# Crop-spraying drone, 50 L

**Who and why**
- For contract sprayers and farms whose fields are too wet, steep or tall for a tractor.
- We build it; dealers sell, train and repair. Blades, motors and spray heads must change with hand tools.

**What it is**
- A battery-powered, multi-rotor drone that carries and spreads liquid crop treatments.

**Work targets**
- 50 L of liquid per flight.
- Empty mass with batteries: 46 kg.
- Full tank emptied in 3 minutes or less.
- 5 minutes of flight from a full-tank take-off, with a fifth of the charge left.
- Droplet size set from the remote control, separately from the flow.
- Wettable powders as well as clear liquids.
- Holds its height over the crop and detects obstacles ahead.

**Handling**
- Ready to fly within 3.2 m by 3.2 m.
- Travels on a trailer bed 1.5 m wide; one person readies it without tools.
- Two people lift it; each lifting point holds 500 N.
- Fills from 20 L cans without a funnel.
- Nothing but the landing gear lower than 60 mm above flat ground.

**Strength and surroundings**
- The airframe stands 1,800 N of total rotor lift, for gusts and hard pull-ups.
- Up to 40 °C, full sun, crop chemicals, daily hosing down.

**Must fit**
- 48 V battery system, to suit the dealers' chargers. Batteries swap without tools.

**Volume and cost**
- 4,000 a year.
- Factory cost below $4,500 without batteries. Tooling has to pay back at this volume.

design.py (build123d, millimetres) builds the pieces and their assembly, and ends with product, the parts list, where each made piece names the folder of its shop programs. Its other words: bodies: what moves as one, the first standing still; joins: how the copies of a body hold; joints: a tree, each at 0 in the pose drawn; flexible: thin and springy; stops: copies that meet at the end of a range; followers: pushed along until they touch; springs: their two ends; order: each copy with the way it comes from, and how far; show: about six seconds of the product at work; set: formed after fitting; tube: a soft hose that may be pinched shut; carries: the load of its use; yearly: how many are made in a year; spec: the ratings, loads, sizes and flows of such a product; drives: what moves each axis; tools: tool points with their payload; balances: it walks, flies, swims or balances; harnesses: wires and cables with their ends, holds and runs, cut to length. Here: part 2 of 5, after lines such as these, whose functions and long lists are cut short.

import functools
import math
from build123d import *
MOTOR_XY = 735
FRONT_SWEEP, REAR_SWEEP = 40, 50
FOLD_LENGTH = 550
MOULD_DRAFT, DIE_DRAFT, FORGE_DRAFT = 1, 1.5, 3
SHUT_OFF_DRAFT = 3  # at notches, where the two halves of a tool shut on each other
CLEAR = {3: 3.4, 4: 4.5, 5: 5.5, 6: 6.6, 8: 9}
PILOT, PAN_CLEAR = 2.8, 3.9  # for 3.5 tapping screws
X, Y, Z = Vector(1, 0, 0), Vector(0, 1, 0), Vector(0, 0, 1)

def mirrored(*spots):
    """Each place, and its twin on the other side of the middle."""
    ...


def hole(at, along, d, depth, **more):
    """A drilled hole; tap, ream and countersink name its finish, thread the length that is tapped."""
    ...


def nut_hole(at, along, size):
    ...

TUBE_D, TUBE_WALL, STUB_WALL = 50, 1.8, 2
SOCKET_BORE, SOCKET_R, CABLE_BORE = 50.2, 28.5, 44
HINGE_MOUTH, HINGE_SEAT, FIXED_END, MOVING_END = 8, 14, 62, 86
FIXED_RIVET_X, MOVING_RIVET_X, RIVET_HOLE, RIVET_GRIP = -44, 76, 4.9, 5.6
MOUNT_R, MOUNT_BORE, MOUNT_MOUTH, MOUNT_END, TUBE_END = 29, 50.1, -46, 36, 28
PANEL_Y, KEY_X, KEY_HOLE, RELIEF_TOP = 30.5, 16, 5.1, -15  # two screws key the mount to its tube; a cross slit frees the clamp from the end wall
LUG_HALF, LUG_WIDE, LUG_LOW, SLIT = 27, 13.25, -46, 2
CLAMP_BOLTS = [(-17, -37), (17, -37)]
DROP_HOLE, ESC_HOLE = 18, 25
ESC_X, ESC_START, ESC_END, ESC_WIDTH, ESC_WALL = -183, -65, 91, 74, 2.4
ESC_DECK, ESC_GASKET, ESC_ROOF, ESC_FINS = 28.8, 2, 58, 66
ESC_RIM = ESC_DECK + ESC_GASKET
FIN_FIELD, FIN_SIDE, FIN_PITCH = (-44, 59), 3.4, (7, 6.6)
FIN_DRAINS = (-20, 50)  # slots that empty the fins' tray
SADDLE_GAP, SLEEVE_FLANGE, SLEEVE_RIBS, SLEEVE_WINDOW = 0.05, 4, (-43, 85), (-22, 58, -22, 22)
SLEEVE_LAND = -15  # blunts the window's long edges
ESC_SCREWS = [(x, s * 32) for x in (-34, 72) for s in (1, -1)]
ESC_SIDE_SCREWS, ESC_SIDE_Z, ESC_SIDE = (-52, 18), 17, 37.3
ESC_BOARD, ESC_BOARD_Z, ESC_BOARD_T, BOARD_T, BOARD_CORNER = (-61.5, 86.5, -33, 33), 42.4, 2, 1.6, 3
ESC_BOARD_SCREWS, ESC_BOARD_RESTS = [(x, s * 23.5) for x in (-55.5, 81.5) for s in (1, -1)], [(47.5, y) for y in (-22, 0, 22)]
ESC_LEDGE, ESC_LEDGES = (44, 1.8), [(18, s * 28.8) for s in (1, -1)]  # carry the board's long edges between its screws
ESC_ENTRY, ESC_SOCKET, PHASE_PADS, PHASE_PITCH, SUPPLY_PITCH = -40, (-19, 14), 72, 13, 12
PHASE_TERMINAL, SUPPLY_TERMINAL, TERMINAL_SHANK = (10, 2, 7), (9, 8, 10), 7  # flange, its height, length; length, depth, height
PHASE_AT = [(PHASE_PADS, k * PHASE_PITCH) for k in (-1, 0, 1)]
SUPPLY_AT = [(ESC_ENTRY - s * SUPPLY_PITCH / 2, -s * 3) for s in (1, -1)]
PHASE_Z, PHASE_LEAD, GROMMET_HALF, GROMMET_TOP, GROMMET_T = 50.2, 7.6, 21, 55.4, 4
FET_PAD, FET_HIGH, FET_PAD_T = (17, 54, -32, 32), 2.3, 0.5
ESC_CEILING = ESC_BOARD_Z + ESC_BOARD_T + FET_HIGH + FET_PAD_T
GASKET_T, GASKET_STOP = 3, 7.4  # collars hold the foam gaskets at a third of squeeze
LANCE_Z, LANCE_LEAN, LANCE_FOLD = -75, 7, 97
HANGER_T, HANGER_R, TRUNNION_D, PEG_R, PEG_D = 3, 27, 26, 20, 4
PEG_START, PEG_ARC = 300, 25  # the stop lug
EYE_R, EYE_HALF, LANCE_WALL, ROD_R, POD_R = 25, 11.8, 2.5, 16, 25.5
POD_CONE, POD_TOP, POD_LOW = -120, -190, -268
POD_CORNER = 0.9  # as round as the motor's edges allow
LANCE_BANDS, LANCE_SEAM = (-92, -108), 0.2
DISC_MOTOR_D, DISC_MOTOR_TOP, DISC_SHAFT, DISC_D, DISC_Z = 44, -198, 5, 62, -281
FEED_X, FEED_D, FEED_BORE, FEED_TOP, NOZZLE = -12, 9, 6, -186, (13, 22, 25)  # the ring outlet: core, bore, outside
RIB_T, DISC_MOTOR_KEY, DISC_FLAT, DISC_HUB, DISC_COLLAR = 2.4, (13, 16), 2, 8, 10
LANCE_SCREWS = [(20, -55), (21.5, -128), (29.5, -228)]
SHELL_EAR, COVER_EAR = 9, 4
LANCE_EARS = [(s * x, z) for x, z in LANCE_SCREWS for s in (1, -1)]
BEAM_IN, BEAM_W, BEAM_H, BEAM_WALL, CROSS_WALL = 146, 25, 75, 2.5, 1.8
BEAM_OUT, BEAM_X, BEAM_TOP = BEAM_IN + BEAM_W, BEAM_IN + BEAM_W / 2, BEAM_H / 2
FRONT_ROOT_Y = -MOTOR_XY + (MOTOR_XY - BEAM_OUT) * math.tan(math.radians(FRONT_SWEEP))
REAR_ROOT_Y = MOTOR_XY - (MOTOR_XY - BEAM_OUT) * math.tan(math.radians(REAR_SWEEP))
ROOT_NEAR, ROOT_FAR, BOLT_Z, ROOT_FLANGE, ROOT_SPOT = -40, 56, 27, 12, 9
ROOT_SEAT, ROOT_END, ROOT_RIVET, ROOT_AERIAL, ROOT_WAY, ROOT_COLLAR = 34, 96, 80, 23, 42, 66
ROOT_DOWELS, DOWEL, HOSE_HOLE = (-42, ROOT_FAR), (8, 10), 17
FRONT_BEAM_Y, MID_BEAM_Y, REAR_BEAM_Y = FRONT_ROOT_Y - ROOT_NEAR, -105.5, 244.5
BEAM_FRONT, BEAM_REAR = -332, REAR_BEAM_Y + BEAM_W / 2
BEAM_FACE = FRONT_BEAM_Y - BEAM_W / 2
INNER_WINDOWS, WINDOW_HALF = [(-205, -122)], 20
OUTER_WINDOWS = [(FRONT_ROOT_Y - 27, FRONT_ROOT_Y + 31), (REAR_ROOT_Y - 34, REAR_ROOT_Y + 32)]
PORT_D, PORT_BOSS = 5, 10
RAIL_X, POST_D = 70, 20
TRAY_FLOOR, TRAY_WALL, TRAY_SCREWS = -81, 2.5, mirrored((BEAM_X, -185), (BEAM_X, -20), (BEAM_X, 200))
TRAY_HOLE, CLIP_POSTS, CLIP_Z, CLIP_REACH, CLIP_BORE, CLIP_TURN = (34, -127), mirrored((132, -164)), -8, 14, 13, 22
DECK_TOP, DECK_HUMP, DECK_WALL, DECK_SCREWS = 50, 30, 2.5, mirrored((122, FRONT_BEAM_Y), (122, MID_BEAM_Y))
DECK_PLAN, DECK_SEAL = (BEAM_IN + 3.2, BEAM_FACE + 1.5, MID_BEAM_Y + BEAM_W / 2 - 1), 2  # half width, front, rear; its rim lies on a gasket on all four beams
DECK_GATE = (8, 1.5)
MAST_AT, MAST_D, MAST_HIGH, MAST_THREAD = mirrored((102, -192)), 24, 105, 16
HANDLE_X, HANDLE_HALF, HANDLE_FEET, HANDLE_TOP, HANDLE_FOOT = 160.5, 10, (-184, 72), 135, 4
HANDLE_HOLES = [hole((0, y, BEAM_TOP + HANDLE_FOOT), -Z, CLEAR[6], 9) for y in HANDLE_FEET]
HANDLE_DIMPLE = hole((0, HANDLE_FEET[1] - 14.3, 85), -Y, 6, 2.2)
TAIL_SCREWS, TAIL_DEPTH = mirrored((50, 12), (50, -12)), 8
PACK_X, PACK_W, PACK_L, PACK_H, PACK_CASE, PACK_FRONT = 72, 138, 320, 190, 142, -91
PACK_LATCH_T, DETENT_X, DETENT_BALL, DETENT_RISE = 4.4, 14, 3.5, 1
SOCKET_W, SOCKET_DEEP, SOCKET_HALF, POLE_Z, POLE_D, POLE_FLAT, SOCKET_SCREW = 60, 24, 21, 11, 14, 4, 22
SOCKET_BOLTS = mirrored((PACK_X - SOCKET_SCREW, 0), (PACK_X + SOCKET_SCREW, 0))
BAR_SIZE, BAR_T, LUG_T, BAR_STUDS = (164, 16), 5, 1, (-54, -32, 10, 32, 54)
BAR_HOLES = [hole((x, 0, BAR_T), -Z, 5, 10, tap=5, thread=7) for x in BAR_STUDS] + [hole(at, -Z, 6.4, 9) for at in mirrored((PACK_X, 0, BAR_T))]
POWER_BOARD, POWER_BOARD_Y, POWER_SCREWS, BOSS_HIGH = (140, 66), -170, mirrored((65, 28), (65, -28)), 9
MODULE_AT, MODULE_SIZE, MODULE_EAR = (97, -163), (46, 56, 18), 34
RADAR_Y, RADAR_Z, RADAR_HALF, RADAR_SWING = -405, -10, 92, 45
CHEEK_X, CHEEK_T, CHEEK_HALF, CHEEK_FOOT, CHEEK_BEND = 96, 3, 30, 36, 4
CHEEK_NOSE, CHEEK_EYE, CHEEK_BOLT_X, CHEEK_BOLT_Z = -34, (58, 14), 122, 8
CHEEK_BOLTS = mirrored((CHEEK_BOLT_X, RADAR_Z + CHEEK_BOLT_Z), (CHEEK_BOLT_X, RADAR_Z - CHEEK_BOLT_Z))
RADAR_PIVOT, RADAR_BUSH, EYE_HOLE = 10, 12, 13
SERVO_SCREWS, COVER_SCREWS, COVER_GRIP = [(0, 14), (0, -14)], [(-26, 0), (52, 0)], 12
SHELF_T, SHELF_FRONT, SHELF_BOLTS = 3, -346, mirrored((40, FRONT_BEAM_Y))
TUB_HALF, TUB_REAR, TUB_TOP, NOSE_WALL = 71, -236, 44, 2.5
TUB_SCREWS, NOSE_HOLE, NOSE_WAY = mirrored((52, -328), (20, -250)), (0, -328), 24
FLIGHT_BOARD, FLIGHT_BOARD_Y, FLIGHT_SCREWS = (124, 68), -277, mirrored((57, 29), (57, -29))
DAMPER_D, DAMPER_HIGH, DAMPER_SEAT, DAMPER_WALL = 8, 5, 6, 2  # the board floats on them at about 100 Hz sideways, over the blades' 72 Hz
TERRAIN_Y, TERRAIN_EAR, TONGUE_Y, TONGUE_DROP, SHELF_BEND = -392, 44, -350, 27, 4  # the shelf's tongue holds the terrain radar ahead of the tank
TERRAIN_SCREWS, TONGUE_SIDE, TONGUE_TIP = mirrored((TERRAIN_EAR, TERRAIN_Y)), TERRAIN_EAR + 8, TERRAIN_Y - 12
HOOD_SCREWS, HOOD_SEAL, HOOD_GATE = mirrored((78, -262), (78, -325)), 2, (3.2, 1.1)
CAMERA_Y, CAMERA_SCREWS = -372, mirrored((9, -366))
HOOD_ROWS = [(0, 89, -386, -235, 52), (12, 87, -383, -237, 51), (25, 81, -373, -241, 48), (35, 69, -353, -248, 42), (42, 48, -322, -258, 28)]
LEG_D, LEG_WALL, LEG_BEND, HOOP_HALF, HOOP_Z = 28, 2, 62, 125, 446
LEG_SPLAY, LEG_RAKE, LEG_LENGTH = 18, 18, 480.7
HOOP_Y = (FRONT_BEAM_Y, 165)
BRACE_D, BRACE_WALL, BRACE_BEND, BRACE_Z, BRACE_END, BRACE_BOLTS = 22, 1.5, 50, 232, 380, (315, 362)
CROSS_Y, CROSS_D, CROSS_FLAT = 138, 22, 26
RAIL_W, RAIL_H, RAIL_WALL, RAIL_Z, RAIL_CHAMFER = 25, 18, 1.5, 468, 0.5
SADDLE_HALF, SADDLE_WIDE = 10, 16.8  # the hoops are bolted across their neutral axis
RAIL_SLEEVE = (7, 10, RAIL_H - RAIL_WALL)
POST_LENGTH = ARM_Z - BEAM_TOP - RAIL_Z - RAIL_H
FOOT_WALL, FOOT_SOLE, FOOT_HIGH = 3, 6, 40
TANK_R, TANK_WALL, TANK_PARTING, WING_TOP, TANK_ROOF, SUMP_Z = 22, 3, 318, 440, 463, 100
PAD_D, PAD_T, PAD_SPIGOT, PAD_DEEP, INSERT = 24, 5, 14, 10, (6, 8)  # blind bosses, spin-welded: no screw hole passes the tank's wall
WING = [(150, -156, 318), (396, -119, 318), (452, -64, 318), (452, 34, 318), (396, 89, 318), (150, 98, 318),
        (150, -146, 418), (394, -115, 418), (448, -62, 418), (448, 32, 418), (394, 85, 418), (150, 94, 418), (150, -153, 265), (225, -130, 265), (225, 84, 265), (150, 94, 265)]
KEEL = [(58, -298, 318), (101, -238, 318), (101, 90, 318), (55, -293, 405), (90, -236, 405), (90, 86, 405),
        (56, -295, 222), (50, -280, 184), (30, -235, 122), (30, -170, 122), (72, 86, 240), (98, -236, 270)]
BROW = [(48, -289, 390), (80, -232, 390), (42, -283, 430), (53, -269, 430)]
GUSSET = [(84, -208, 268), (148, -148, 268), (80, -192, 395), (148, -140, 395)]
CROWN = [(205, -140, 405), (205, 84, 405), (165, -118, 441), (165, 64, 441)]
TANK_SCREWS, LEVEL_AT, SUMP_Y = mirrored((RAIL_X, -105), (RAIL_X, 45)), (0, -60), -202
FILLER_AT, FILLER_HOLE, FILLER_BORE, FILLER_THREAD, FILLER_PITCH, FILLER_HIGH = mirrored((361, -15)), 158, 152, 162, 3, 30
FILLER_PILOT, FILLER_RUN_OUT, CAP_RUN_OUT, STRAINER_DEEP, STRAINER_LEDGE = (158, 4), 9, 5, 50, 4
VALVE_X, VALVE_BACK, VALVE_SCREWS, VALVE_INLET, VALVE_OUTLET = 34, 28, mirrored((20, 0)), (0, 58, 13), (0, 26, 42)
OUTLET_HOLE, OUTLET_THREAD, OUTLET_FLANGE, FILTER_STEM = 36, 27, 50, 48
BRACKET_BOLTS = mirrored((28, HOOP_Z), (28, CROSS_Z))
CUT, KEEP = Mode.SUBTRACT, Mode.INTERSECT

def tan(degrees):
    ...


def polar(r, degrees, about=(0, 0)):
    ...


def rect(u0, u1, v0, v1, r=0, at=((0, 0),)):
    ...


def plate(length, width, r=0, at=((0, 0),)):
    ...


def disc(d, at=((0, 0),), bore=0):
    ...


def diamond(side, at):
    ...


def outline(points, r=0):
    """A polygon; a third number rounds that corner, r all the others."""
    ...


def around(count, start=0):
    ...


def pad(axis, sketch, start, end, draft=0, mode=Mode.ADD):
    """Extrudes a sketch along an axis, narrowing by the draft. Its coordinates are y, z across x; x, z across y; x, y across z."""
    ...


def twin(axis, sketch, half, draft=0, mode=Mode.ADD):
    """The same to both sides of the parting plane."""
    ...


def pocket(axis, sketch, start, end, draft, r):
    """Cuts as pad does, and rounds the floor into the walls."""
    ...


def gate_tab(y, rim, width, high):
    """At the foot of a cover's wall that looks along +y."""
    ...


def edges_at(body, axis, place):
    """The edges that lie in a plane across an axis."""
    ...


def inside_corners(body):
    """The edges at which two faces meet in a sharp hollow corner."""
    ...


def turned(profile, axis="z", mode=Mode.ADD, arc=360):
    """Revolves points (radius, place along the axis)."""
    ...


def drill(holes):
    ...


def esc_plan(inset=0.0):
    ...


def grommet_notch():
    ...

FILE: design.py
def make_esc_sink(machined=True):
    """Pin fins in a tray, between the end cover and the hood over the motor's terminals: 60 W at about 25 K in the downwash."""
    w, half, floor = ESC_WALL, ESC_WIDTH / 2, ESC_CEILING + ESC_WALL
    (near, far), (along, across) = FIN_FIELD, FIN_PITCH
    with BuildPart() as sink:
        pad("z", esc_plan(), ESC_RIM, ESC_FINS, DIE_DRAFT)
        fillet(sink.faces().sort_by(Axis.Z)[-1].edges(), 4)
        pad("z", rect(near - 1, ESC_END + 5, -half - 5, half + 5), ESC_FINS, ESC_ROOF, 3, CUT)
        with BuildPart(mode=CUT):
            pad("z", esc_plan(w), ESC_RIM, ESC_FINS - w, 2)
            pad("z", rect(near - w - 1, ESC_END + 5, -half - 5, half + 5), ESC_FINS, ESC_ROOF - w, 2, CUT)
            pad("z", rect(near - w - 1, far + w + 0.3, -half - 5, half + 5), ESC_FINS, ESC_CEILING, 2, CUT)
            pad("z", plate(9.6, 14.6, 4.7, [(x, y + math.copysign(2, y)) for x, y in ESC_SCREWS]), ESC_ROOF - w, ESC_RIM, 2, CUT)
        pad("z", rect(near, far, w + 0.6 - half, half - w - 0.6, 3), ESC_ROOF, floor, 2, CUT)
        pad("z", plate(4, ESC_WIDTH + 4, at=[(x, 0) for x in FIN_DRAINS]), ESC_ROOF, floor, 2, CUT)
        pad("z", diamond(FIN_SIDE, [(near + 6 + along * (i + j % 2 / 2), across * j) for j in range(-4, 5) for i in range(14 - j % 2)]), floor, ESC_FINS, 2)
        add(grommet_notch(), mode=CUT)
        pad("z", disc(3, ESC_SCREWS), ESC_RIM, ESC_RIM + 9, 2, CUT)
        if machined:
            drill(ESC_SINK_HOLES)
    return sink.part


ESC_SINK_HOLES = [hole((*at, ESC_RIM), Z, 4, 16, tap=4, thread=12.5) for at in ESC_SCREWS]


def side_holes(d, y, depth):
    return [hole((x, s * y, ESC_SIDE_Z), -s * Y, d, depth) for x in ESC_SIDE_SCREWS for s in (1, -1)]


SADDLE_HOLES, SLEEVE_HOLES = side_holes(PAN_CLEAR, ESC_SIDE, 5), side_holes(PILOT, ESC_SIDE - 2.9, 9)


def esc_board_outline():
    """It is notched for the lid's bosses."""
    x0, x1, _, half = ESC_BOARD
    notches = [(x + dx, y, 2) for x, _ in ESC_SCREWS[::2] for dx, y in ((-5.5, half), (-5.5, 26.2), (5.5, 26.2), (5.5, half))]
    return outline([(x, s * y, r) for s in (1, -1) for x, y, r in [(x0, half, 6), *notches, (x1, half, 6)][::s]])


def make_esc_board():
    with BuildPart() as board:
        pad("z", esc_board_outline(), 0, ESC_BOARD_T)
        pad("z", disc(PAN_CLEAR, ESC_BOARD_SCREWS), 0, ESC_BOARD_T, mode=CUT)
        pad("z", disc(TERMINAL_SHANK + 0.2, PHASE_AT + SUPPLY_AT), 0, ESC_BOARD_T, mode=CUT)
    return board.part


def make_esc_saddle(drilled=True):
    w = ESC_WALL
    with BuildPart() as saddle:
        pad("z", esc_plan(-0.5), SADDLE_GAP, ESC_DECK, MOULD_DRAFT)
        pad("z", esc_plan(w - 0.5), SADDLE_GAP, ESC_DECK - w, MOULD_DRAFT, CUT)
        pad("z", plate(2.6, 60, at=[(x, 0) for x, y in ESC_SCREWS if y > 0]), ESC_DECK - w, SADDLE_GAP, 0.6)
        pad("z", disc(9.4, ESC_SCREWS), ESC_DECK - w, SADDLE_GAP, 0.6)
        fillet(inside_corners(saddle), w / 2)
        pad("z", disc(GASKET_STOP, ESC_SCREWS), ESC_DECK, ESC_RIM)
        pad("z", disc(7.5, ESC_BOARD_SCREWS), ESC_DECK, ESC_BOARD_Z, MOULD_DRAFT)
        pad("z", disc(4, ESC_BOARD_RESTS), ESC_DECK, ESC_BOARD_Z, MOULD_DRAFT)
        pad("z", plate(*ESC_LEDGE, at=ESC_LEDGES), ESC_DECK, ESC_BOARD_Z, 0.6)
        pad("z", disc(PILOT, ESC_BOARD_SCREWS), ESC_BOARD_Z - 10, ESC_BOARD_Z, mode=CUT)
        pad("x", disc(TUBE_D), ESC_START - 1, ESC_END + 1, mode=CUT)
        pad("z", disc(ESC_HOLE - 0.2, [(ESC_ENTRY, 0)]), ESC_DECK - w, 19, MOULD_DRAFT)
        pad("z", disc(ESC_HOLE - 3, [(ESC_ENTRY, 0)]), 19, ESC_DECK, MOULD_DRAFT, CUT)
        pad("z", disc(CLEAR[4] + 0.6, ESC_SCREWS), 0, ESC_RIM, 0.6, CUT)
        if drilled:
            drill(SADDLE_HOLES)
    return saddle.part


def make_esc_sleeve(drilled=True):
    """Its tabs hold the saddle on the arm while the lid is off."""
    r = TUBE_D / 2 + ESC_WALL
    with BuildPart() as sleeve:
        pad("x", disc(2 * r), ESC_START - 2, ESC_END + 2)
        pad("z", rect(ESC_START, ESC_END, -40, 40), -SADDLE_GAP, -40, MOULD_DRAFT, KEEP)
        pad("z", rect(ESC_START + 4, ESC_END - 11, -ESC_WIDTH / 2, ESC_WIDTH / 2, 5), -SADDLE_GAP, -SLEEVE_FLANGE, MOULD_DRAFT)
        fillet(inside_corners(sleeve), ESC_WALL / 2)
        for x in SLEEVE_RIBS:
            with BuildPart():
                pad("x", outline([(-31, -SADDLE_GAP), (-28, -22, 18), (-8, -31, 4), (-5, -41, 3), (5, -41, 3), (8, -31, 4), (28, -22, 18), (31, -SADDLE_GAP)]), x - 3, x + 3)
                pad("z", plate(4, 80, at=[(x, 0)]), -SADDLE_GAP, -45, 0.7, KEEP)
        pad("z", plate(9, 4.6, 1, [(x, s * 32.3) for x in ESC_SIDE_SCREWS for s in (1, -1)]), -SADDLE_GAP, ESC_SIDE_Z + 4.5, 0.6)
        pad("x", disc(TUBE_D), ESC_START - 1, ESC_END + 1, mode=CUT)
        pad("z", rect(*SLEEVE_WINDOW, 4), -r - 1, -SLEEVE_FLANGE - 1, MOULD_DRAFT, CUT)
        pad("z", rect(*SLEEVE_WINDOW[:2], -r - 4, r + 4), -r - 1, SLEEVE_LAND, MOULD_DRAFT, CUT)
        pad("z", disc(CLEAR[4], ESC_SCREWS), 0, -SLEEVE_FLANGE, mode=CUT)
        if drilled:
            drill(SLEEVE_HOLES)
    return sleeve.part


def make_phase_grommet():
    with BuildPart() as grommet:
        lean, half, top = (GROMMET_TOP - ESC_RIM) * tan(SHUT_OFF_DRAFT), GROMMET_HALF + 0.6, GROMMET_TOP + 0.5
        pad("z", outline([(-half, ESC_RIM), (half, ESC_RIM), (half - lean, top), (lean - half, top)]), 0, GROMMET_T)
        pad("z", disc(PHASE_LEAD + 0.2, [(y, PHASE_Z) for _, y in PHASE_AT]), 0, GROMMET_T, mode=CUT)
    return grommet.part


def make_esc_gasket():
    """Closed-cell foam, drawn at its free thickness."""
    with BuildPart() as gasket:
        pad("z", esc_plan(-0.5), 0, GASKET_T)
        pad("z", rect(ESC_START + 4.5, ESC_END - 4.5, -30, 30, 4), 0, GASKET_T, mode=CUT)
        pad("z", disc(GASKET_STOP + 0.2, ESC_SCREWS), 0, GASKET_T, mode=CUT)
    return gasket.part


def make_gap_filler():
    """It lies on the cooling faces of the twelve transistors"""
    with BuildPart() as mat:
        pad("z", rect(*FET_PAD, 2), ESC_CEILING, ESC_CEILING - FET_PAD_T)
    return mat.part


# ================================================================ lance
HANGER_TOP = CLAMP_BOLTS[0][1] - LANCE_Z + 8.5
HANGER_OUTLINE = [(-HANGER_R, HANGER_TOP, 5), (-HANGER_R, -HANGER_R, 26), (HANGER_R, -HANGER_R, 26), (HANGER_R, HANGER_TOP, 5)]


def peg_arc(start, arc, width):
    with BuildSketch() as slot:
        with BuildLine(mode=Mode.PRIVATE):
            middle = CenterArc((0, 0), PEG_R, start, arc)
        SlotArc(middle, width)
    return slot.sketch


def make_hanger():
    with BuildPart() as hanger:
        pad("z", outline(HANGER_OUTLINE), 0, HANGER_T)
        pad("z", disc(TRUNNION_D + 0.3), 0, HANGER_T, mode=CUT)
        pad("z", disc(CLEAR[6], [(x, z - LANCE_Z) for x, z in CLAMP_BOLTS]), 0, HANGER_T, mode=CUT)
        pad("z", peg_arc(PEG_START + LANCE_LEAN - LANCE_FOLD, PEG_ARC + LANCE_FOLD, PEG_D + 0.3), 0, HANGER_T, mode=CUT)
    return hanger.part


def lance_profile(inset, low):
    return [(0, -20), (EYE_HALF - 0.5 - inset, -20), (EYE_HALF - 0.5 - inset, -30, 8), (ROD_R - inset, -44, 20), (ROD_R - inset, POD_CONE, 60), (POD_R - inset, POD_TOP, 60), (POD_R - inset, low), (0, low)]


def lance_room(w, ribbed=False):
    """The hollow behind a wall of w, with the ways for the hose and the motor's outlet."""
    with BuildPart() as room:
        turned(lance_profile(w, POD_LOW))
        pad("y", rect(-40, 40, POD_LOW + 1.2 * w, 0), 0, 30, 0.6, KEEP)
        if ribbed:
            pad("y", rect(-30, 30, DISC_MOTOR_TOP, DISC_MOTOR_TOP + RIB_T), POD_R, 0, 0.6, CUT)
        floors = room.faces().filter_by(lambda face: face.center().Z < POD_TOP and abs(face.normal_at().Z) > 0.9)
        fillet([edge for edge in floors.edges() if (edge @ 0.5).Y > 1], POD_CORNER)
        with BuildPart() as eye:
            pad("y", disc(2 * (EYE_R - w)), 0, EYE_HALF - w - 0.2, MOULD_DRAFT)
            fillet(eye.faces().sort_by(Axis.Y)[-1].edges(), w / 2)
        pad("y", outline([(0, 0), (22, 36), (-40, 36), (-40, -30)]), 0, EYE_HALF - LANCE_WALL - 0.2, SHUT_OFF_DRAFT)
        with BuildPart():
            pad("z", disc(NOZZLE[2]), POD_LOW - 2, POD_LOW + 4)
            pad("y", rect(-40, 40, POD_LOW - 1, 0), 0, 30, SHUT_OFF_DRAFT, KEEP)
    return room.part


def lance_half(ear):
    with BuildPart() as shell:
        turned(lance_profile(0, POD_LOW - 2))
        for z in LANCE_BANDS:
            turned([(0, z - 2), (ROD_R - 0.2, z - 2), (ROD_R + 0.7, z - 1), (ROD_R + 0.7, z + 1), (ROD_R - 0.2, z + 2), (0, z + 2)])
        pad("y", rect(-40, 40, POD_LOW, 0), 0, 30, MOULD_DRAFT, KEEP)
        pad("y", disc(2 * EYE_R), 0, EYE_HALF, MOULD_DRAFT)
        for x, z in LANCE_SCREWS:
            pad("y", plate(2 * x + 8.4, 8.4, 4, [(0, z)]), 0, ear, MOULD_DRAFT)
        add(lance_room(LANCE_WALL, ribbed=True), mode=CUT)
        pad("y", disc(TRUNNION_D), EYE_HALF, LUG_WIDE + HANGER_T + 2, 0.6)
        with BuildPart(mode=CUT) as cores:
            pad("y", disc(TRUNNION_D - 5), LUG_WIDE + HANGER_T + 2, EYE_HALF, MOULD_DRAFT)
            pad("y", plate(2.6, 30), EYE_HALF, 20, MOULD_DRAFT, CUT)
            fillet(cores.edges() - edges_at(cores, "y", LUG_WIDE + HANGER_T + 2), LANCE_WALL / 2)
        pad("y", peg_arc(PEG_START, PEG_ARC, PEG_D), EYE_HALF, LUG_WIDE + HANGER_T, 0.6)
        pad("z", plate(*DISC_MOTOR_KEY, 5), DISC_MOTOR_TOP - 1, DISC_MOTOR_TOP + 4, mode=CUT)
        pad("z", disc(FEED_D + 0.4, [(FEED_X, 0)]), DISC_MOTOR_TOP - 1, DISC_MOTOR_TOP + 4, mode=CUT)
        pad("y", diamond(3.6, [(x, POD_TOP + 2 + 8 * k) for k in (-3, -2, *range(7)) for x in ((-8, 0, 8), (-4, 4))[k % 2]]), 30, 10, MOULD_DRAFT, CUT)
    return shell.part


def make_lance_shell():
    with BuildPart() as shell:
        add(lance_half(SHELL_EAR))
        pad("y", disc(PILOT, LANCE_EARS), 0, SHELL_EAR, mode=CUT)
    return shell.part


def make_lance_cover(pod=False):
    """The pod's cover comes off by itself, with the lance on the arm, to reach the hose and the motor."""
    with BuildPart() as cover:
        mirror(lance_half(COVER_EAR), Plane.XZ)
        pad("y", disc(PAN_CLEAR, LANCE_EARS), 0, -COVER_EAR, mode=CUT)
        pad("y", rect(-50, 50, *((POD_LOW - 9, POD_CONE - LANCE_SEAM) if pod else (POD_CONE, 50))), 0, -40, MOULD_DRAFT, KEEP)
    return cover.part


def make_spray_disc():
    """It is fed round its hub; twelve vanes bring the liquid up to speed, and 48 channels spread it over the rim."""
    r, hub = DISC_D / 2, DISC_COLLAR / 2
    with BuildPart() as wheel:
        turned([(0, 0), (r, 0), (r - 0.1, 2), (hub + 0.4, 2, 1), (hub + 0.2, DISC_HUB), (0, DISC_HUB)])
        pad("z", rect(NOZZLE[2] / 2 + 1.5, r - 0.6, -0.6, 0.6, at=around(12)), 2, 5, 2)
        pad("z", rect(r - 8, r - 0.6, -0.6, 0.6, at=[turn for k, turn in enumerate(around(48)) if k % 4]), 2, 5, 2)
        pad("z", flatted(DISC_SHAFT + 0.05, DISC_FLAT + 0.03), DISC_HUB, 0, -0.6, CUT)
    return wheel.part


# ================================================================ centre frame
def side_beam_holes(side):
    through = [hole((side * BEAM_OUT, y, s * BOLT_Z), -side * X, CLEAR[6], BEAM_W + 4) for s in (1, -1)
               for y in (FRONT_ROOT_Y - ROOT_FAR, FRONT_BEAM_Y, MID_BEAM_Y, REAR_ROOT_Y + ROOT_NEAR, REAR_ROOT_Y + ROOT_FAR, REAR_BEAM_Y)]
    dowels = [hole((side * BEAM_OUT, y, 0), -side * X, DOWEL[0] + 0.05, 8, ream=True) for u in ROOT_DOWELS for y in (FRONT_ROOT_Y - u, REAR_ROOT_Y + u)]
    top = [nut_hole((side * HANDLE_X, y, BEAM_TOP), -Z, 6) for y in HANDLE_FEET]
    return through + dowels + top + [nut_hole((x, y, -BEAM_TOP), Z, 5) for x, y in TRAY_SCREWS if x * side > 0]


def make_side_beam(side):
    with BuildPart() as beam:
        pad("y", plate(BEAM_W, BEAM_H, at=[(side * BEAM_X, 0)]), BEAM_FRONT, BEAM_REAR)
        pad("y", plate(BEAM_W - 2 * BEAM_WALL, BEAM_H - 2 * BEAM_WALL, at=[(side * BEAM_X, 0)]), BEAM_FRONT, BEAM_REAR, mode=CUT)
        for window, x in [(w, BEAM_IN) for w in INNER_WINDOWS] + [(w, BEAM_OUT) for w in OUTER_WINDOWS]:
            pad("x", rect(*window, -WINDOW_HALF, WINDOW_HALF, 8), side * BEAM_X, side * x, mode=CUT)
        drill(side_beam_holes(side))
    return beam.part


def cross_section():
    """A box with two screw ports"""
    half, top, boss = BEAM_W / 2 - CROSS_WALL, BEAM_TOP - CROSS_WALL, PORT_BOSS / 2
    corners = [(half, top, 1), (boss, top, 1), (boss, BOLT_Z - boss, boss - 0.2), (-boss, BOLT_Z - boss, boss - 0.2), (-boss, top, 1), (-half, top, 1)]
    with BuildSketch() as section:
        RectangleRounded(BEAM_W, BEAM_H, 1)
        add(outline([(s * y, s * z, r) for s in (1, -1) for y, z, r in corners]), mode=CUT)
        add(disc(PORT_D, [(0, BOLT_Z), (0, -BOLT_Z)]), mode=CUT)
    return section.sketch


def wall_nuts(size, spots, side):
    return [nut_hole((x, side * BEAM_W / 2, z), -side * Y, size) for x, z in spots]


PORT_TAPS = [hole((s * BEAM_IN, 0, z), -s * X, 6, 26, tap=6, thread=22) for s in (1, -1) for z in (BOLT_Z, -BOLT_Z)]
POST_HOLES = [hole((s * RAIL_X, 0, BEAM_TOP), -Z, CLEAR[6], BEAM_H + 3) for s in (1, -1)]
DECK_TAPS = [hole((x, 0, BEAM_TOP), -Z, 4, 12.6, tap=4, thread=10) for x, _ in DECK_SCREWS[:2]]
CROSS_BEAM_HOLES = {
    "front": PORT_TAPS + POST_HOLES + DECK_TAPS + wall_nuts(5, CHEEK_BOLTS, -1)
    + [hole((x, 0, -BEAM_TOP), Z, 5, 12.9, tap=5, thread=11) for x, _ in SHELF_BOLTS] + [hole((0, -BEAM_W / 2, 0), Y, NOSE_WAY, BEAM_W + 10)],
    "middle": PORT_TAPS + DECK_TAPS + wall_nuts(4, SOCKET_BOLTS, 1)
    + [hole((x, -BEAM_W / 2, z), Y, POLE_D + 0.5, BEAM_W + 7) for x, z in mirrored((PACK_X, POLE_Z), (PACK_X, -POLE_Z))],
    "rear": PORT_TAPS + POST_HOLES + wall_nuts(4, TAIL_SCREWS, 1) + [hole((0, 0, BEAM_TOP), -Z, 5, 12.9, tap=5, thread=11), hole((DETENT_X, 0, BEAM_TOP), -Z, 6, 22, tap=6, thread=18)]}


def make_cross_beam(which):
    with BuildPart() as beam:
        pad("x", cross_section(), -BEAM_IN, BEAM_IN)
        drill(CROSS_BEAM_HOLES[which])
    return beam.part


def root_holes(sweep, side):
    along, up = X.rotate(Axis.Z, sweep), side * Z
    holes = [hole(along * ROOT_RIVET + s * SOCKET_R * Z, -s * Z, RIVET_HOLE, 7) for s in (1, -1)]
    holes += [hole((0, y, 0), X, DOWEL[0] - 0.02, deep, ream=True) for y, deep in zip(ROOT_DOWELS, (ROOT_FLANGE + 4, 9.6))]
    holes += [hole((0, y, s * BOLT_Z), X, 6, 17, tap=6, thread=13) for y in ((ROOT_FAR, ROOT_NEAR) if sweep == REAR_SWEEP else (ROOT_FAR,)) for s in (1, -1)]
    if sweep == FRONT_SWEEP:
        return holes + [hole((0, ROOT_NEAR, s * BOLT_Z), X, CLEAR[6], 13) for s in (1, -1)]
    return holes + [hole(along * ROOT_AERIAL + BEAM_TOP * up, -up, MAST_THREAD, 29, tap=MAST_THREAD, pitch=1.5, thread=21), hole(along * ROOT_AERIAL - BEAM_TOP * up, up, HOSE_HOLE, 29)]

def make_root(sweep, side=1, machined=True):
    """x stands square to the side beam; the socket leans toward +y. On the right, the same forging lies the other way up."""
    turn, r = Rot(0, 0, sweep), SOCKET_BORE / 2
    with BuildPart() as socket:
        pad("x", disc(2 * SOCKET_R), -45, ROOT_END + 5)
        turned([(0, ROOT_COLLAR - 6), (SOCKET_R - 0.5, ROOT_COLLAR - 6), (SOCKET_R + 2, ROOT_COLLAR - 3), (SOCKET_R + 2, ROOT_COLLAR + 3), (SOCKET_R - 0.5, ROOT_COLLAR + 6), (0, ROOT_COLLAR + 6)], "x")
        twin("z", rect(-60, ROOT_END, -40, 40), 40, FORGE_DRAFT, KEEP)
        twin("z", rect(-10, ROOT_AERIAL + 17, -17, 17, 16), BEAM_TOP, FORGE_DRAFT)
    with BuildPart() as seat:
        turned([(0, -35), (ROOT_WAY / 2, -35), (ROOT_WAY / 2, ROOT_SEAT), (r, ROOT_SEAT), (r, ROOT_END - 1.6), (r + 1.5, ROOT_END + 1), (0, ROOT_END + 1)], "x")
    with BuildPart() as root:
        add(turn * socket.part)
        twin("z", rect(-2.6, 120, -46, 140), 40, FORGE_DRAFT, KEEP)
        twin("z", rect(-2.6, ROOT_FLANGE, ROOT_NEAR - 11, ROOT_FAR + 11, 4), BEAM_TOP, FORGE_DRAFT)
        twin("z", outline([(6, ROOT_FAR + 6), (6, 20), polar(ROOT_END - 8, sweep + 8)]), 9, FORGE_DRAFT)
        if machined:
            pad("x", plate(200, 100), -5, 0, mode=CUT)
            add(turn * seat.part, mode=CUT)
            drill(root_holes(sweep, side))
            if sweep == FRONT_SWEEP:
                pad("x", disc(12, [(ROOT_NEAR, BOLT_Z), (ROOT_NEAR, -BOLT_Z)]), ROOT_SPOT, 20, mode=CUT)
    return root.part


def rivet_holes(x, lean=0):
    ways = [(s * Z).rotate(Axis.X, lean) for s in (1, -1)]
    return [hole(x * X + way * TUBE_D / 2, -way, RIVET_HOLE, 6) for way in ways]


def stub_reach(sweep):
    """From the side beam to the hinge pin."""
    return (MOTOR_XY - BEAM_OUT) / math.cos(math.radians(sweep)) - FOLD_LENGTH


def stub_sizes(sweep, lean):
    reach = stub_reach(sweep)
    return STUB_WALL, ROOT_SEAT - reach, -HINGE_SEAT, rivet_holes(ROOT_RIVET - reach) + rivet_holes(FIXED_RIVET_X, lean)


def arm_tube_sizes(lean):
    ways = [hole((ESC_X + ESC_ENTRY, 0, TUBE_D / 2), -Z, ESC_HOLE, 16), hole((0, 0, -TUBE_D / 2), Z, DROP_HOLE, 12)] + [hole((KEY_X, s * TUBE_D / 2, 0), -s * Y, KEY_HOLE, 6) for s in (1, -1)]
    return TUBE_WALL, HINGE_SEAT - FOLD_LENGTH, TUBE_END, rivet_holes(MOVING_RIVET_X - FOLD_LENGTH, lean) + ways


def make_tube(wall, start, end, holes):
    with BuildPart() as tube:
        pad("x", disc(TUBE_D, bore=TUBE_D - 2 * wall), start, end)
        drill(holes)
    return tube.part


def make_tray():
    w, top, front, rear = TRAY_WALL, -BEAM_TOP, FRONT_BEAM_Y + BEAM_W / 2, REAR_BEAM_Y - BEAM_W / 2
    bosses = [(x, y + POWER_BOARD_Y) for x, y in POWER_SCREWS] + mirrored(*((MODULE_AT[0], MODULE_AT[1] + s * MODULE_EAR) for s in (1, -1)))
    with BuildPart() as tray:
        pad("z", rect(-BEAM_IN, BEAM_IN, front, rear + 0.4, 10), top, TRAY_FLOOR - w, 0.8)
        fillet(tray.faces().sort_by(Axis.Z)[0].edges(), 5)
        pad("z", rect(-BEAM_OUT + 2, BEAM_OUT - 2, front + 11.5, rear - 11.5, 8), top, top - 3, MOULD_DRAFT)
        with BuildPart(mode=CUT) as room:
            pad("z", rect(w - BEAM_IN, BEAM_IN - w, front + w, rear + 0.4 - w, 10 - w), top, TRAY_FLOOR, 0.8)
            fillet(room.faces().sort_by(Axis.Z)[0].edges(), 5 - w)
            pad("z", plate(2 * BEAM_IN, 2.6, at=[(0, MID_BEAM_Y + 11)]), TRAY_FLOOR, top, 0.6, CUT)
            pad("z", rect(-1.4, 1.4, MID_BEAM_Y + 11, rear), TRAY_FLOOR, top, 0.6, CUT)
        pad("z", disc(7.5, bosses), TRAY_FLOOR, TRAY_FLOOR + BOSS_HIGH, MOULD_DRAFT)
        pad("z", disc(9, CLIP_POSTS), TRAY_FLOOR, CLIP_Z, 0.6)
        fillet(inside_corners(tray), w / 2)
        pad("z", disc(PILOT, bosses), TRAY_FLOOR, TRAY_FLOOR + BOSS_HIGH, mode=CUT)
        pad("z", disc(PILOT + 1.4, CLIP_POSTS), TRAY_FLOOR - w, CLIP_Z, 0.6, CUT)
        pad("z", disc(16, [TRAY_HOLE]), TRAY_FLOOR - w, TRAY_FLOOR, mode=CUT)
        pad("z", plate(100, 80, 12, mirrored(*((PACK_X, y) for y in (-30, 70, 170)))), TRAY_FLOOR - w, TRAY_FLOOR, mode=CUT)
        pad("z", disc(CLEAR[5], TRAY_SCREWS), top - 3, top, mode=CUT)
    return tray.part


def deck_panel():
    """What the sunk panel takes out of the hump's rear face."""
    low, high = DECK_TOP + 4, DECK_TOP + DECK_HUMP - 6
    with BuildPart() as panel:
        pad("y", outline([(-56, low), (56, low), (34, high), (-34, high)], 2), -112, -60, -MOULD_DRAFT)
        twin("x", outline([(-102.2, DECK_TOP - 1), (-110.2, DECK_TOP + DECK_HUMP), (-60, DECK_TOP + DECK_HUMP), (-60, DECK_TOP - 1)]), 70, mode=KEEP)
        fillet(panel.faces().sort_by(Axis.Y)[0].edges(), 0.7)
    return panel.part


def deck_plan(inset):
    half, front, rear = DECK_PLAN
    return rect(inset - half, half - inset, front + inset, rear - inset, 9 - inset)


def make_deck_gasket():
    """Closed-cell foam, drawn at its free thickness."""
    with BuildPart() as gasket:
        pad("z", deck_plan(-0.6), 0, GASKET_T)
        pad("z", deck_plan(3.8), 0, GASKET_T, mode=CUT)
    return gasket.part


def make_deck():
    w = DECK_WALL

    def skin(inset):
        with BuildPart() as body:
            pad("z", deck_plan(inset), BEAM_TOP + DECK_SEAL, DECK_TOP - inset, 3)
            fillet(body.faces().sort_by(Axis.Z)[-1].edges(), 4 - inset)
            with BuildPart():
                loft([Pos(0, 0, DECK_TOP - 1 - 1.5 * inset) * rect(-84, 84, -185, -101 - inset, 10).face(), Pos(0, 0, DECK_TOP + DECK_HUMP - inset) * rect(inset / 2 - 48, 48 - inset / 2, inset / 2 - 150, -109 - inset, 8).face()], ruled=True)
        return body.part

    with BuildPart() as deck:
        add(skin(0))
        add(skin(w), mode=CUT)
        fillet(inside_corners(deck), w / 2)
        add(deck_panel(), mode=CUT)
        gate_tab(DECK_PLAN[2], BEAM_TOP + DECK_SEAL, *DECK_GATE)
        pad("z", disc(14, DECK_SCREWS), DECK_TOP - 1, BEAM_TOP, MOULD_DRAFT)
        pad("z", disc(9.5, DECK_SCREWS), DECK_TOP, BEAM_TOP + 3, MOULD_DRAFT, CUT)
        pad("z", disc(CLEAR[4], DECK_SCREWS), BEAM_TOP, DECK_TOP, mode=CUT)
        pad("z", disc(MAST_THREAD + 0.4, MAST_AT), DECK_TOP - w, DECK_TOP, mode=CUT)
    return deck.part


def make_handle(machined=True):
    (front, rear), low, top = HANDLE_FEET, BEAM_TOP, HANDLE_TOP

    def arch(inset, foot, r=0):
        return outline([(front + 12 + inset, foot), (front + 24 + inset, top - inset, 26 - inset), (rear - 16 - inset, top - 16 - inset, 26 - inset), (rear - 12 - inset, foot),
                        (rear - 32 + inset, foot), (rear - 35 + inset, top - 35 + inset, 10 + inset), (front + 42 - inset, top - 22 + inset, 10 + inset), (front + 33 - inset, foot)], r)

    with BuildSketch() as side:
        add(arch(0, low + 1))
        for y, way in ((front, 1), (rear, -1)):
            add(rect(y + 8 * way, y + 35.2 * way, low + 1, low + HANDLE_FOOT - 0.05))
        fillet(side.vertices().filter_by(lambda v: v.Y < low + HANDLE_FOOT and 10 < min(v.X - front, rear - v.X) < 35), 1.6)
    with BuildPart() as handle:
        twin("x", side.sketch, HANDLE_HALF, 0.6)
        for y, way in ((front, 1), (rear, -1)):
            twin("x", rect(y - 10 * way, y + 36 * way, low, low + HANDLE_FOOT, 1), HANDLE_HALF + 0.5, 0.6)
        for s in (1, -1):
            pocket("x", arch(3, low + HANDLE_FOOT + 0.2, 2), s * HANDLE_HALF, s * 1.8, MOULD_DRAFT, 1.6)
        if machined:
            drill([*HANDLE_HOLES, HANDLE_DIMPLE])
    return handle.part


def make_tail_cover():
    w, face = 2.5, TAIL_DEPTH
    rim = lambda i: outline([(s * (x - i * k), z - i * j, r - i * c) for s in (1, -1) for x, k, z, j, r, c in
                             [(BEAM_OUT, 1, -42, -0.3, 8, 1), (BEAM_OUT, 1, BEAM_TOP + 12, 1, 8, 1), (70, -0.4, BEAM_TOP + 12, 1, 6, 1), (56, -0.4, BEAM_TOP, 1, 4, -1)][::s]]
                            + [(s * (BEAM_IN - 0.6 * i), TRAY_FLOOR - 5 + i, 8 - i) for s in (-1, 1)])
    with BuildPart() as cover:
        pad("y", rim(0), 0, face, 2)
        pad("y", rim(w), 0, face - w, 2, CUT)
        pad("y", plate(54, 80, 3, mirrored((104, -16))), face, face + 0.8, 5)
        pad("y", disc(4, mirrored(*((104 + i * 22, -16 + j * 35) for i in (1, -1) for j in (1, -1)))), face + 0.8, face + 1.6, 20)
        pad("y", rect(-1.2, 1.2, -72, 30, at=mirrored((38, 0))), face, face + 1.5, 5)
        pad("y", plate(270, 2.4, at=[(0, -72)]), face, face + 2, 5)
        ledge = [(s * x, z) for s in (1, -1) for x, z in [(BEAM_OUT - 8, BEAM_TOP + 11), (70.4, BEAM_TOP + 11), (56.4, BEAM_TOP - 1)][::s]]
        pad("y", outline(ledge + [(x + math.copysign(0.9, x), z - 2.4) for x, z in ledge[::-1]]), face, face + 4, 3)
        pad("y", disc(14, TAIL_SCREWS), face - 1, 0, MOULD_DRAFT)
        pad("y", disc(9.5, TAIL_SCREWS), face, 3, MOULD_DRAFT, CUT)
        pad("y", disc(CLEAR[4], TAIL_SCREWS), 0, face, mode=CUT)
    return cover.part


def make_pack_latch():
    """Turns over the ledges of both packs; a ball detent holds it shut, and open"""
    with BuildPart() as latch:
        pad("z", outline([(-19, 10, 8), (-26, -34, 5), (26, -34, 5), (19, 10, 8)]), 0, PACK_LATCH_T, MOULD_DRAFT)
        pad("z", rect(-1.6, 1.6, -32, -9, 1.2), 4, 20, MOULD_DRAFT)
        pad("z", disc(6.2), 0, 5, mode=CUT)
        pad("z", disc(DETENT_BALL, mirrored((DETENT_X, 0))), 0, DETENT_RISE + 0.2, 45, CUT)
    return latch.part


def make_bus_bar(machined=True):
    with BuildPart() as bar:
        pad("z", plate(*BAR_SIZE, 3), 0, BAR_T)
        if machined:
            drill(BAR_HOLES)
    return bar.part


# ================================================================ nose
CHEEK_REACH = BEAM_FACE - RADAR_Y
CHEEK_HOLES = [(RADAR_BUSH, [(0, 0)]), (CLEAR[3], SERVO_SCREWS), (PAN_CLEAR, COVER_SCREWS), (EYE_HOLE, [CHEEK_EYE])]


def make_cheek():
    """x runs back from the radar's axis; the foot is bent toward +z."""
    t, r = CHEEK_T, CHEEK_BEND
    with BuildPart() as cheek:
        twin("y", outline([(CHEEK_NOSE, 0), (CHEEK_REACH, 0, r + t), (CHEEK_REACH, CHEEK_FOOT), (CHEEK_REACH - t, CHEEK_FOOT), (CHEEK_REACH - t, t, r), (CHEEK_NOSE, t)]), CHEEK_HALF)
        fillet(cheek.edges().filter_by(Axis.Z).group_by(Axis.X)[0], CHEEK_HALF - 2)
        for d, spots in CHEEK_HOLES:
            pad("z", disc(d, spots), 0, t, mode=CUT)
        pad("x", disc(CLEAR[5], mirrored((CHEEK_BOLT_Z, CHEEK_BOLT_X - CHEEK_X))), CHEEK_REACH - t, CHEEK_REACH, mode=CUT)
    return cheek.part


def side_cover(corners, deep, well=0):
    w = NOSE_WALL
    with BuildPart() as cover:
        rim = outline(corners)
        pad("z", rim, 0, deep, 3)
        fillet(cover.faces().sort_by(Axis.Z)[-1].edges(), 8)
        with BuildPart(mode=CUT) as room:
            pad("z", Face(rim.wire().offset_2d(-w)), 0, deep - w, 3)
            fillet(room.faces().sort_by(Axis.Z)[-1].edges(), 8 - w)
        pad("z", disc(max(7.6, well + 3.6), COVER_SCREWS), deep - 1.5, 0, 0.6 + 0.25 * well)
        if well:
            pad("z", disc(well, COVER_SCREWS), deep, COVER_GRIP, 2.5, CUT)
        pad("z", disc(PILOT + 0.1, COVER_SCREWS), 0, deep - w, 0.55, CUT)
    return cover.part


def make_pivot_cover():
    return side_cover([(-46, 42, 32), (-46, -26, 30), (0, -58, 22), (68, -12, 16), (68, 36, 20)], 24)


def make_servo_cover():
    """It lies the other way up: -y is its top."""
    return side_cover([(-42, -44, 14), (-42, 20, 18), (24, 68, 20), (72, 68, 14), (72, -44, 14)], 46, 8)


SHELF_TAPS = [hole((*at, -TONGUE_DROP), Z, 3, 8, tap=3, thread=5) for at in TERRAIN_SCREWS]


def shelf_plan(tip):
    with BuildSketch() as plan:
        side = [(TONGUE_SIDE, tip, 8), (TONGUE_SIDE, SHELF_FRONT + 6, 2), (66, SHELF_FRONT + 12, 4), (66, BEAM_FACE - 16, 5), (52, BEAM_FACE - 4, 5), (52, FRONT_BEAM_Y + 10, 5)]
        add(outline([(s * x, y, r) for s in (1, -1) for x, y, r in side[::s]]))
        for d, spots in ((NOSE_WAY, [NOSE_HOLE]), (CLEAR[5], SHELF_BOLTS), (PAN_CLEAR, TUB_SCREWS)):
            add(disc(d, spots), mode=CUT)
        add(plate(70, 42, 10, [(0, -284)]), mode=CUT)
    return plan.sketch


def make_shelf():
    t, r, tip = SHELF_T, SHELF_BEND, TONGUE_TIP
    with BuildPart() as shelf:
        twin("x", outline([(0, 0), (TONGUE_Y, 0, r), (TONGUE_Y, -TONGUE_DROP, r + t), (tip, -TONGUE_DROP), (tip, t - TONGUE_DROP), (TONGUE_Y - t, t - TONGUE_DROP, r), (TONGUE_Y - t, t, r + t), (0, t)]), 70)
        pad("z", shelf_plan(tip), -TONGUE_DROP, t, mode=KEEP)
        drill(SHELF_TAPS)
    return shelf.part


def make_damper():
    """Its two heads are pulled through the tub's seat and the board: no metal bridges it."""
    neck, top = PAN_CLEAR / 2, DAMPER_HIGH + BOARD_T
    with BuildPart() as damper:
        turned([(0, -DAMPER_WALL - 3), (1.5, -DAMPER_WALL - 3), (3, -DAMPER_WALL - 0.6), (3, -DAMPER_WALL), (neck, -DAMPER_WALL), (neck, 0), (DAMPER_D / 2, 0),
                (DAMPER_D / 2, DAMPER_HIGH), (neck, DAMPER_HIGH), (neck, top), (3, top), (3, top + 0.6), (1.5, top + 3), (0, top + 3)])
    return damper.part


def hood_outline(row, inset=0.0):
    _, half, front, rear, corner = row
    return outline([(s * (half - inset), y, r - inset) for s in (1, -1) for y, r in [(front + inset, corner), (rear - inset, 16)][::s]])


def make_nose_tub():
    w, floor = NOSE_WALL, NOSE_WALL - BEAM_TOP
    bosses = [(x, y + FLIGHT_BOARD_Y) for x, y in FLIGHT_SCREWS]
    with BuildPart() as tub:
        pad("z", rect(-TUB_HALF, TUB_HALF, SHELF_FRONT, TUB_REAR, 9), TUB_TOP, -BEAM_TOP, MOULD_DRAFT)
        pad("z", hood_outline(HOOD_ROWS[0]), TUB_TOP, TUB_TOP - w, MOULD_DRAFT)
        fillet(inside_corners(tub), 0.9)
        pocket("z", rect(w - TUB_HALF, TUB_HALF - w, SHELF_FRONT + w, TUB_REAR - w, 9 - w), TUB_TOP, floor, MOULD_DRAFT, w / 2)
        pad("z", disc(12.5, bosses), floor, floor + DAMPER_SEAT, MOULD_DRAFT)
        pad("z", disc(8.5, bosses), -BEAM_TOP, floor + DAMPER_SEAT - DAMPER_WALL, MOULD_DRAFT, CUT)
        pad("z", disc(PAN_CLEAR, bosses), floor, floor + DAMPER_SEAT, mode=CUT)
        pad("z", disc(7.5, TUB_SCREWS), floor, floor + 8, MOULD_DRAFT)
        pad("z", disc(PILOT, TUB_SCREWS), -BEAM_TOP, floor + 8, mode=CUT)
        pad("z", disc(NOSE_WAY + 0.5, [NOSE_HOLE]), -BEAM_TOP, floor, mode=CUT)
        pad("y", disc(NOSE_WAY), TUB_REAR - 6, TUB_REAR, mode=CUT)
        pad("z", disc(GASKET_STOP, HOOD_SCREWS), TUB_TOP, TUB_TOP + HOOD_SEAL)
        pad("z", disc(PAN_CLEAR, HOOD_SCREWS), TUB_TOP - w, TUB_TOP + HOOD_SEAL, mode=CUT)
        pad("z", disc(CLEAR[3], CAMERA_SCREWS), TUB_TOP - w, TUB_TOP, mode=CUT)
    return tub.part


def hood_skin(inset):
    top = HOOD_ROWS[-1][0]
    return Solid.make_loft([Pos(0, 0, row[0] * (1 - inset / top)) * hood_outline(row, inset).wire() for row in HOOD_ROWS])


def make_hood():
    with BuildPart() as hood:
        add(hood_skin(0))
        with BuildPart(mode=CUT):
            add(hood_skin(NOSE_WALL))
            pad("z", disc(8, HOOD_SCREWS), 40, 0, 0.6, CUT)
        gate_tab(HOOD_ROWS[0][3], 0, *HOOD_GATE)
        pad("z", disc(PILOT + 0.1, HOOD_SCREWS), 0, 22, 0.6, CUT)
        pad("z", rect(-19, 19, -395, CAMERA_Y + 6), 0, 24, 3, CUT)
    return hood.part


def make_hood_gasket():
    """Closed-cell foam, drawn at its free thickness."""
    with BuildPart() as gasket:
        pad("z", hood_outline(HOOD_ROWS[0]), 0, GASKET_T)
        pad("z", hood_outline((0, 72, -379, -241, 46)), 0, GASKET_T, mode=CUT)
        pad("z", rect(-19, 19, -395, -370), 0, GASKET_T, mode=CUT)
        pad("z", disc(GASKET_STOP + 0.2, HOOD_SCREWS), 0, GASKET_T, mode=CUT)
    return gasket.part


# ================================================================ landing gear
def make_bent_tube(points, d, wall, radius):
    with BuildPart() as tube:
        with BuildLine() as path:
            FilletPolyline(*points, radius=radius)
        with BuildSketch(Plane(points[0], z_dir=points[1] - points[0])):
            Circle(d / 2)
            Circle(d / 2 - wall, mode=CUT)
        sweep(path=path.wire())
    return tube.part


def leg_way(side, end):
    """Down a leg; end is -1 at the nose and 1 at the tail."""
    return (-Z).rotate(Axis.Y, -side * LEG_SPLAY).rotate(Axis.X, end * LEG_RAKE)


def toward_brace(side, end):
    way = leg_way(side, end)
    return (way * way.Y - Y).normalized() * end


def on_leg(side, end, down):
    return Vector(side * HOOP_HALF, HOOP_Y[end > 0], HOOP_Z) + leg_way(side, end) * down


HOOP_PATH = [s * HOOP_HALF * X + leg_way(s, 1) * down for s, down in ((-1, LEG_LENGTH), (-1, 0), (1, 0), (1, LEG_LENGTH))]
HOOP_HOLES = ([hole(s * HOOP_HALF * X + leg_way(s, 1) * down - toward_brace(s, 1) * LEG_D / 2, toward_brace(s, 1), CLEAR[5], LEG_D + 3) for s in (1, -1) for down in BRACE_BOLTS]
              + [hole((x, LEG_D / 2, 0), -Y, CLEAR[5], LEG_D + 3) for x, _ in BRACKET_BOLTS[:2] + mirrored((RAIL_X, 0))])


def beside_leg(end, down):
    return on_leg(1, end, down) + toward_brace(1, end) * (LEG_D + BRACE_D) / 2


BRACE_KNEE = (BRACE_Z - beside_leg(1, 0).Z) / leg_way(1, 1).Z
BRACE_PATH = [beside_leg(end, down) for end, down in ((-1, BRACE_END), (-1, BRACE_KNEE), (1, BRACE_KNEE), (1, BRACE_END))]
BRACE_X = BRACE_PATH[1].X
BRACE_HOLES = ([hole(beside_leg(end, down) - toward_brace(1, end) * BRACE_D / 2, toward_brace(1, end), CLEAR[5], BRACE_D + 3) for end in (1, -1) for down in BRACE_BOLTS]
               + [hole((BRACE_X, y, BRACE_Z + BRACE_D / 2), -Z, CLEAR[5], BRACE_D + 3) for y in (CROSS_Y, sum(HOOP_Y) - CROSS_Y)])
CROSS_END = BRACE_X + 13
CROSS_HOLES = ([hole((s * BRACE_X, 0, BRACE_WALL), -Z, CLEAR[5], 7) for s in (1, -1)] + [hole((x, CROSS_D / 2, 0), -Y, CLEAR[5], CROSS_D + 3) for x, _ in BRACKET_BOLTS[:2]])
RAIL_ENDS = (FRONT_BEAM_Y - 16, REAR_BEAM_Y + 12)
RAIL_SCREWS = [(y, 6) for y in (*HOOP_Y, REAR_BEAM_Y)] + [(y, 5) for _, y in TANK_SCREWS[::2]]
RAIL_HOLES = [hole((0, y, RAIL_H), -Z, d, depth) for y, size in RAIL_SCREWS for d, depth in ((CLEAR[size], RAIL_H + 3), (RAIL_SLEEVE[1] + 0.2, 6))]
POST_TAPS = [hole((0, 0, z), way, 6, 22, tap=6, thread=18) for z, way in ((0, Z), (POST_LENGTH, -Z))]


def make_hoop():
    with BuildPart() as hoop:
        add(make_bent_tube(HOOP_PATH, LEG_D, LEG_WALL, LEG_BEND))
        drill(HOOP_HOLES)
    return hoop.part


def make_brace():
    with BuildPart() as brace:
        add(make_bent_tube(BRACE_PATH, BRACE_D, BRACE_WALL, BRACE_BEND))
        drill(BRACE_HOLES)
    return brace.part


def make_cross_tube():
    wide, flat, round_end = math.pi * (CROSS_D - BRACE_WALL) / 2 + BRACE_WALL, CROSS_END - CROSS_FLAT, CROSS_END - CROSS_FLAT - 1.2 * CROSS_D
    with BuildPart() as tube:
        pad("x", disc(CROSS_D, bore=CROSS_D - 2 * BRACE_WALL), 0, round_end)
        for inset, mode in ((0, Mode.ADD), (2 * BRACE_WALL - 0.05, CUT)):
            for x, width, high in ((round_end, CROSS_D - 0.04, CROSS_D - 0.06), (flat, wide, 2 * BRACE_WALL)):
                with BuildSketch(Plane.YZ.offset(x)):
                    SlotOverall(width - inset, high - inset)
            loft(mode=mode)
        with BuildSketch(Plane.YZ.offset(flat)):
            SlotOverall(wide, 2 * BRACE_WALL)
        extrude(amount=CROSS_FLAT)
        mirror(about=Plane.YZ)
        drill(CROSS_HOLES)
    return tube.part


def make_rail():
    with BuildPart() as rail:
        pad("y", plate(RAIL_W, RAIL_H, at=[(0, RAIL_H / 2)]), *RAIL_ENDS)
        chamfer(rail.edges().filter_by(Plane.XZ), RAIL_CHAMFER)
        pad("y", plate(RAIL_W - 2 * RAIL_WALL, RAIL_H - 2 * RAIL_WALL, at=[(0, RAIL_H / 2)]), *RAIL_ENDS, mode=CUT)
        drill(RAIL_HOLES)
    return rail.part


def make_post():
    with BuildPart() as post:
        pad("z", disc(POST_D), 0, POST_LENGTH)
        drill(POST_TAPS)
    return post.part


SADDLE_LOW, SADDLE_TOP = -8, RAIL_Z - HOOP_Z
SADDLE_BOLT = hole((0, SADDLE_WIDE, 0), -Y, CLEAR[5], 2 * SADDLE_WIDE + 3)
HOOP_SADDLE_HOLES = {"front": [SADDLE_BOLT, hole((0, 0, SADDLE_TOP), -Z, CLEAR[6], 10)], "rear": [SADDLE_BOLT, hole((0, 0, SADDLE_TOP), -Z, 6, 13, tap=6, thread=11)]}
HOOP_SADDLE_SEAT = (11, LEG_D / 2 + 3.5)


def saddle_section():
    with BuildSketch() as section:
        add(rect(-SADDLE_WIDE, SADDLE_WIDE, SADDLE_LOW, SADDLE_TOP, 2))
        Circle(LEG_D / 2 + 0.05, mode=CUT)
        add(plate(LEG_D + 0.1, 10, at=[(0, -5)]), mode=CUT)
    return section.sketch


def make_hoop_saddle(which):
    """The front one is screwed up into its post; the rear one lies under a pack, and is tapped for a low screw head on the rail."""
    with BuildPart() as saddle:
        twin("x", saddle_section(), SADDLE_HALF)
        if which == "front":
            pad("z", disc(HOOP_SADDLE_SEAT[0]), 0, HOOP_SADDLE_SEAT[1], mode=CUT)
        drill(HOOP_SADDLE_HOLES[which])
    return saddle.part


def make_foot():
    r = LEG_D / 2 - 0.4
    with BuildPart() as foot:
        turned([(0, -FOOT_SOLE), (r + FOOT_WALL, -FOOT_SOLE, 4), (r + FOOT_WALL + 0.8, FOOT_HIGH), (r, FOOT_HIGH), (r, 0), (0, 0)])
    return foot.part


# ================================================================ tank
@functools.cache
def tank_skin(inset):
    def lobe(corners, r):
        with BuildPart() as block:
            ConvexPolyhedron(mirrored(*corners))
            offset(amount=r, kind=Kind.ARC)
        return block.part

    with BuildPart() as skin:
        for corners in (WING, KEEL, BROW, CROWN, GUSSET):
            add(lobe(corners, TANK_R - inset))
        add(lobe([(26, -324, 340), (36, -308, 480), (36, -360, 480), (26, -360, 340)], 16 + inset), mode=CUT)
    return skin.part


def valve_seat(side):
    """On the keel's sloping underside: z outward, y down the slope."""
    low, high = (Vector(side * VALVE_X, *corner[1:]) for corner in KEEL[9:11])
    down = (low - high).normalized()
    return Plane(high + VALVE_BACK * down + TANK_R * X.cross(down), x_dir=X, z_dir=X.cross(down)).location


TANK_PADS = [Pos(*at, TANK_ROOF) for at in TANK_SCREWS] + [valve_seat(side) * Pos(*at) for side in (1, -1) for at in VALVE_SCREWS]
TANK_HOLES = [hole(at.position, -at.z_axis.direction, PAD_SPIGOT, 10) for at in TANK_PADS] + [hole((*LEVEL_AT, TANK_ROOF), -Z, OUTLET_HOLE, 18), hole((0, SUMP_Y, SUMP_Z), Z, OUTLET_HOLE, 18)]


def make_tank():
    with BuildPart() as tank:
        add(tank_skin(0))
        add(tank_skin(TANK_WALL), mode=CUT)
        pad("z", disc(FILLER_HOLE, FILLER_AT), WING_TOP - 8, WING_TOP, mode=CUT)
        drill(TANK_HOLES)
    return tank.part


def make_filler(machined=True):
    """Spin-welded into the tank. Its thread is cut, not moulded"""
    bore, crest, spigot = FILLER_BORE / 2, FILLER_THREAD / 2, FILLER_HOLE / 2
    with BuildPart() as filler:
        turned([(bore, 0), (bore - STRAINER_LEDGE, 0), (bore - STRAINER_LEDGE, -3), (spigot, -3), (spigot, 0), (crest + 3, 0), (crest + 2.9, 3), (crest + 0.6, 3), (crest + 0.2, FILLER_HIGH), (bore + 0.6, FILLER_HIGH)])
        if machined:
            pad("z", disc(FILLER_THREAD + 4, bore=FILLER_THREAD), 4, FILLER_HIGH, mode=CUT)
            pad("z", disc(FILLER_THREAD + 4, bore=FILLER_PILOT[0]), FILLER_HIGH - FILLER_PILOT[1], FILLER_HIGH, mode=CUT)
    return filler.part


def make_strainer():
    r, low = FILLER_BORE / 2 - STRAINER_LEDGE, -STRAINER_DEEP
    with BuildPart() as strainer:
        turned([(0, low), (r - 6, low, 5), (r - 0.3, 0), (r + 3.4, 0), (r + 3.4, 1.6), (r - 1.8, 1.6), (r - 7.5, low + 1.6, 3.4), (0, low + 1.6)])
        pad("z", rect(22, r - 14, -1.2, 1.2, at=around(28)), low, low + 2, mode=CUT)
        pad("z", rect(r + 0.8, r + 2.8, -8, 8, at=around(3)), 1.6, FILLER_HIGH, 0.6)  # grips, on which the cap's seal presses
    return strainer.part
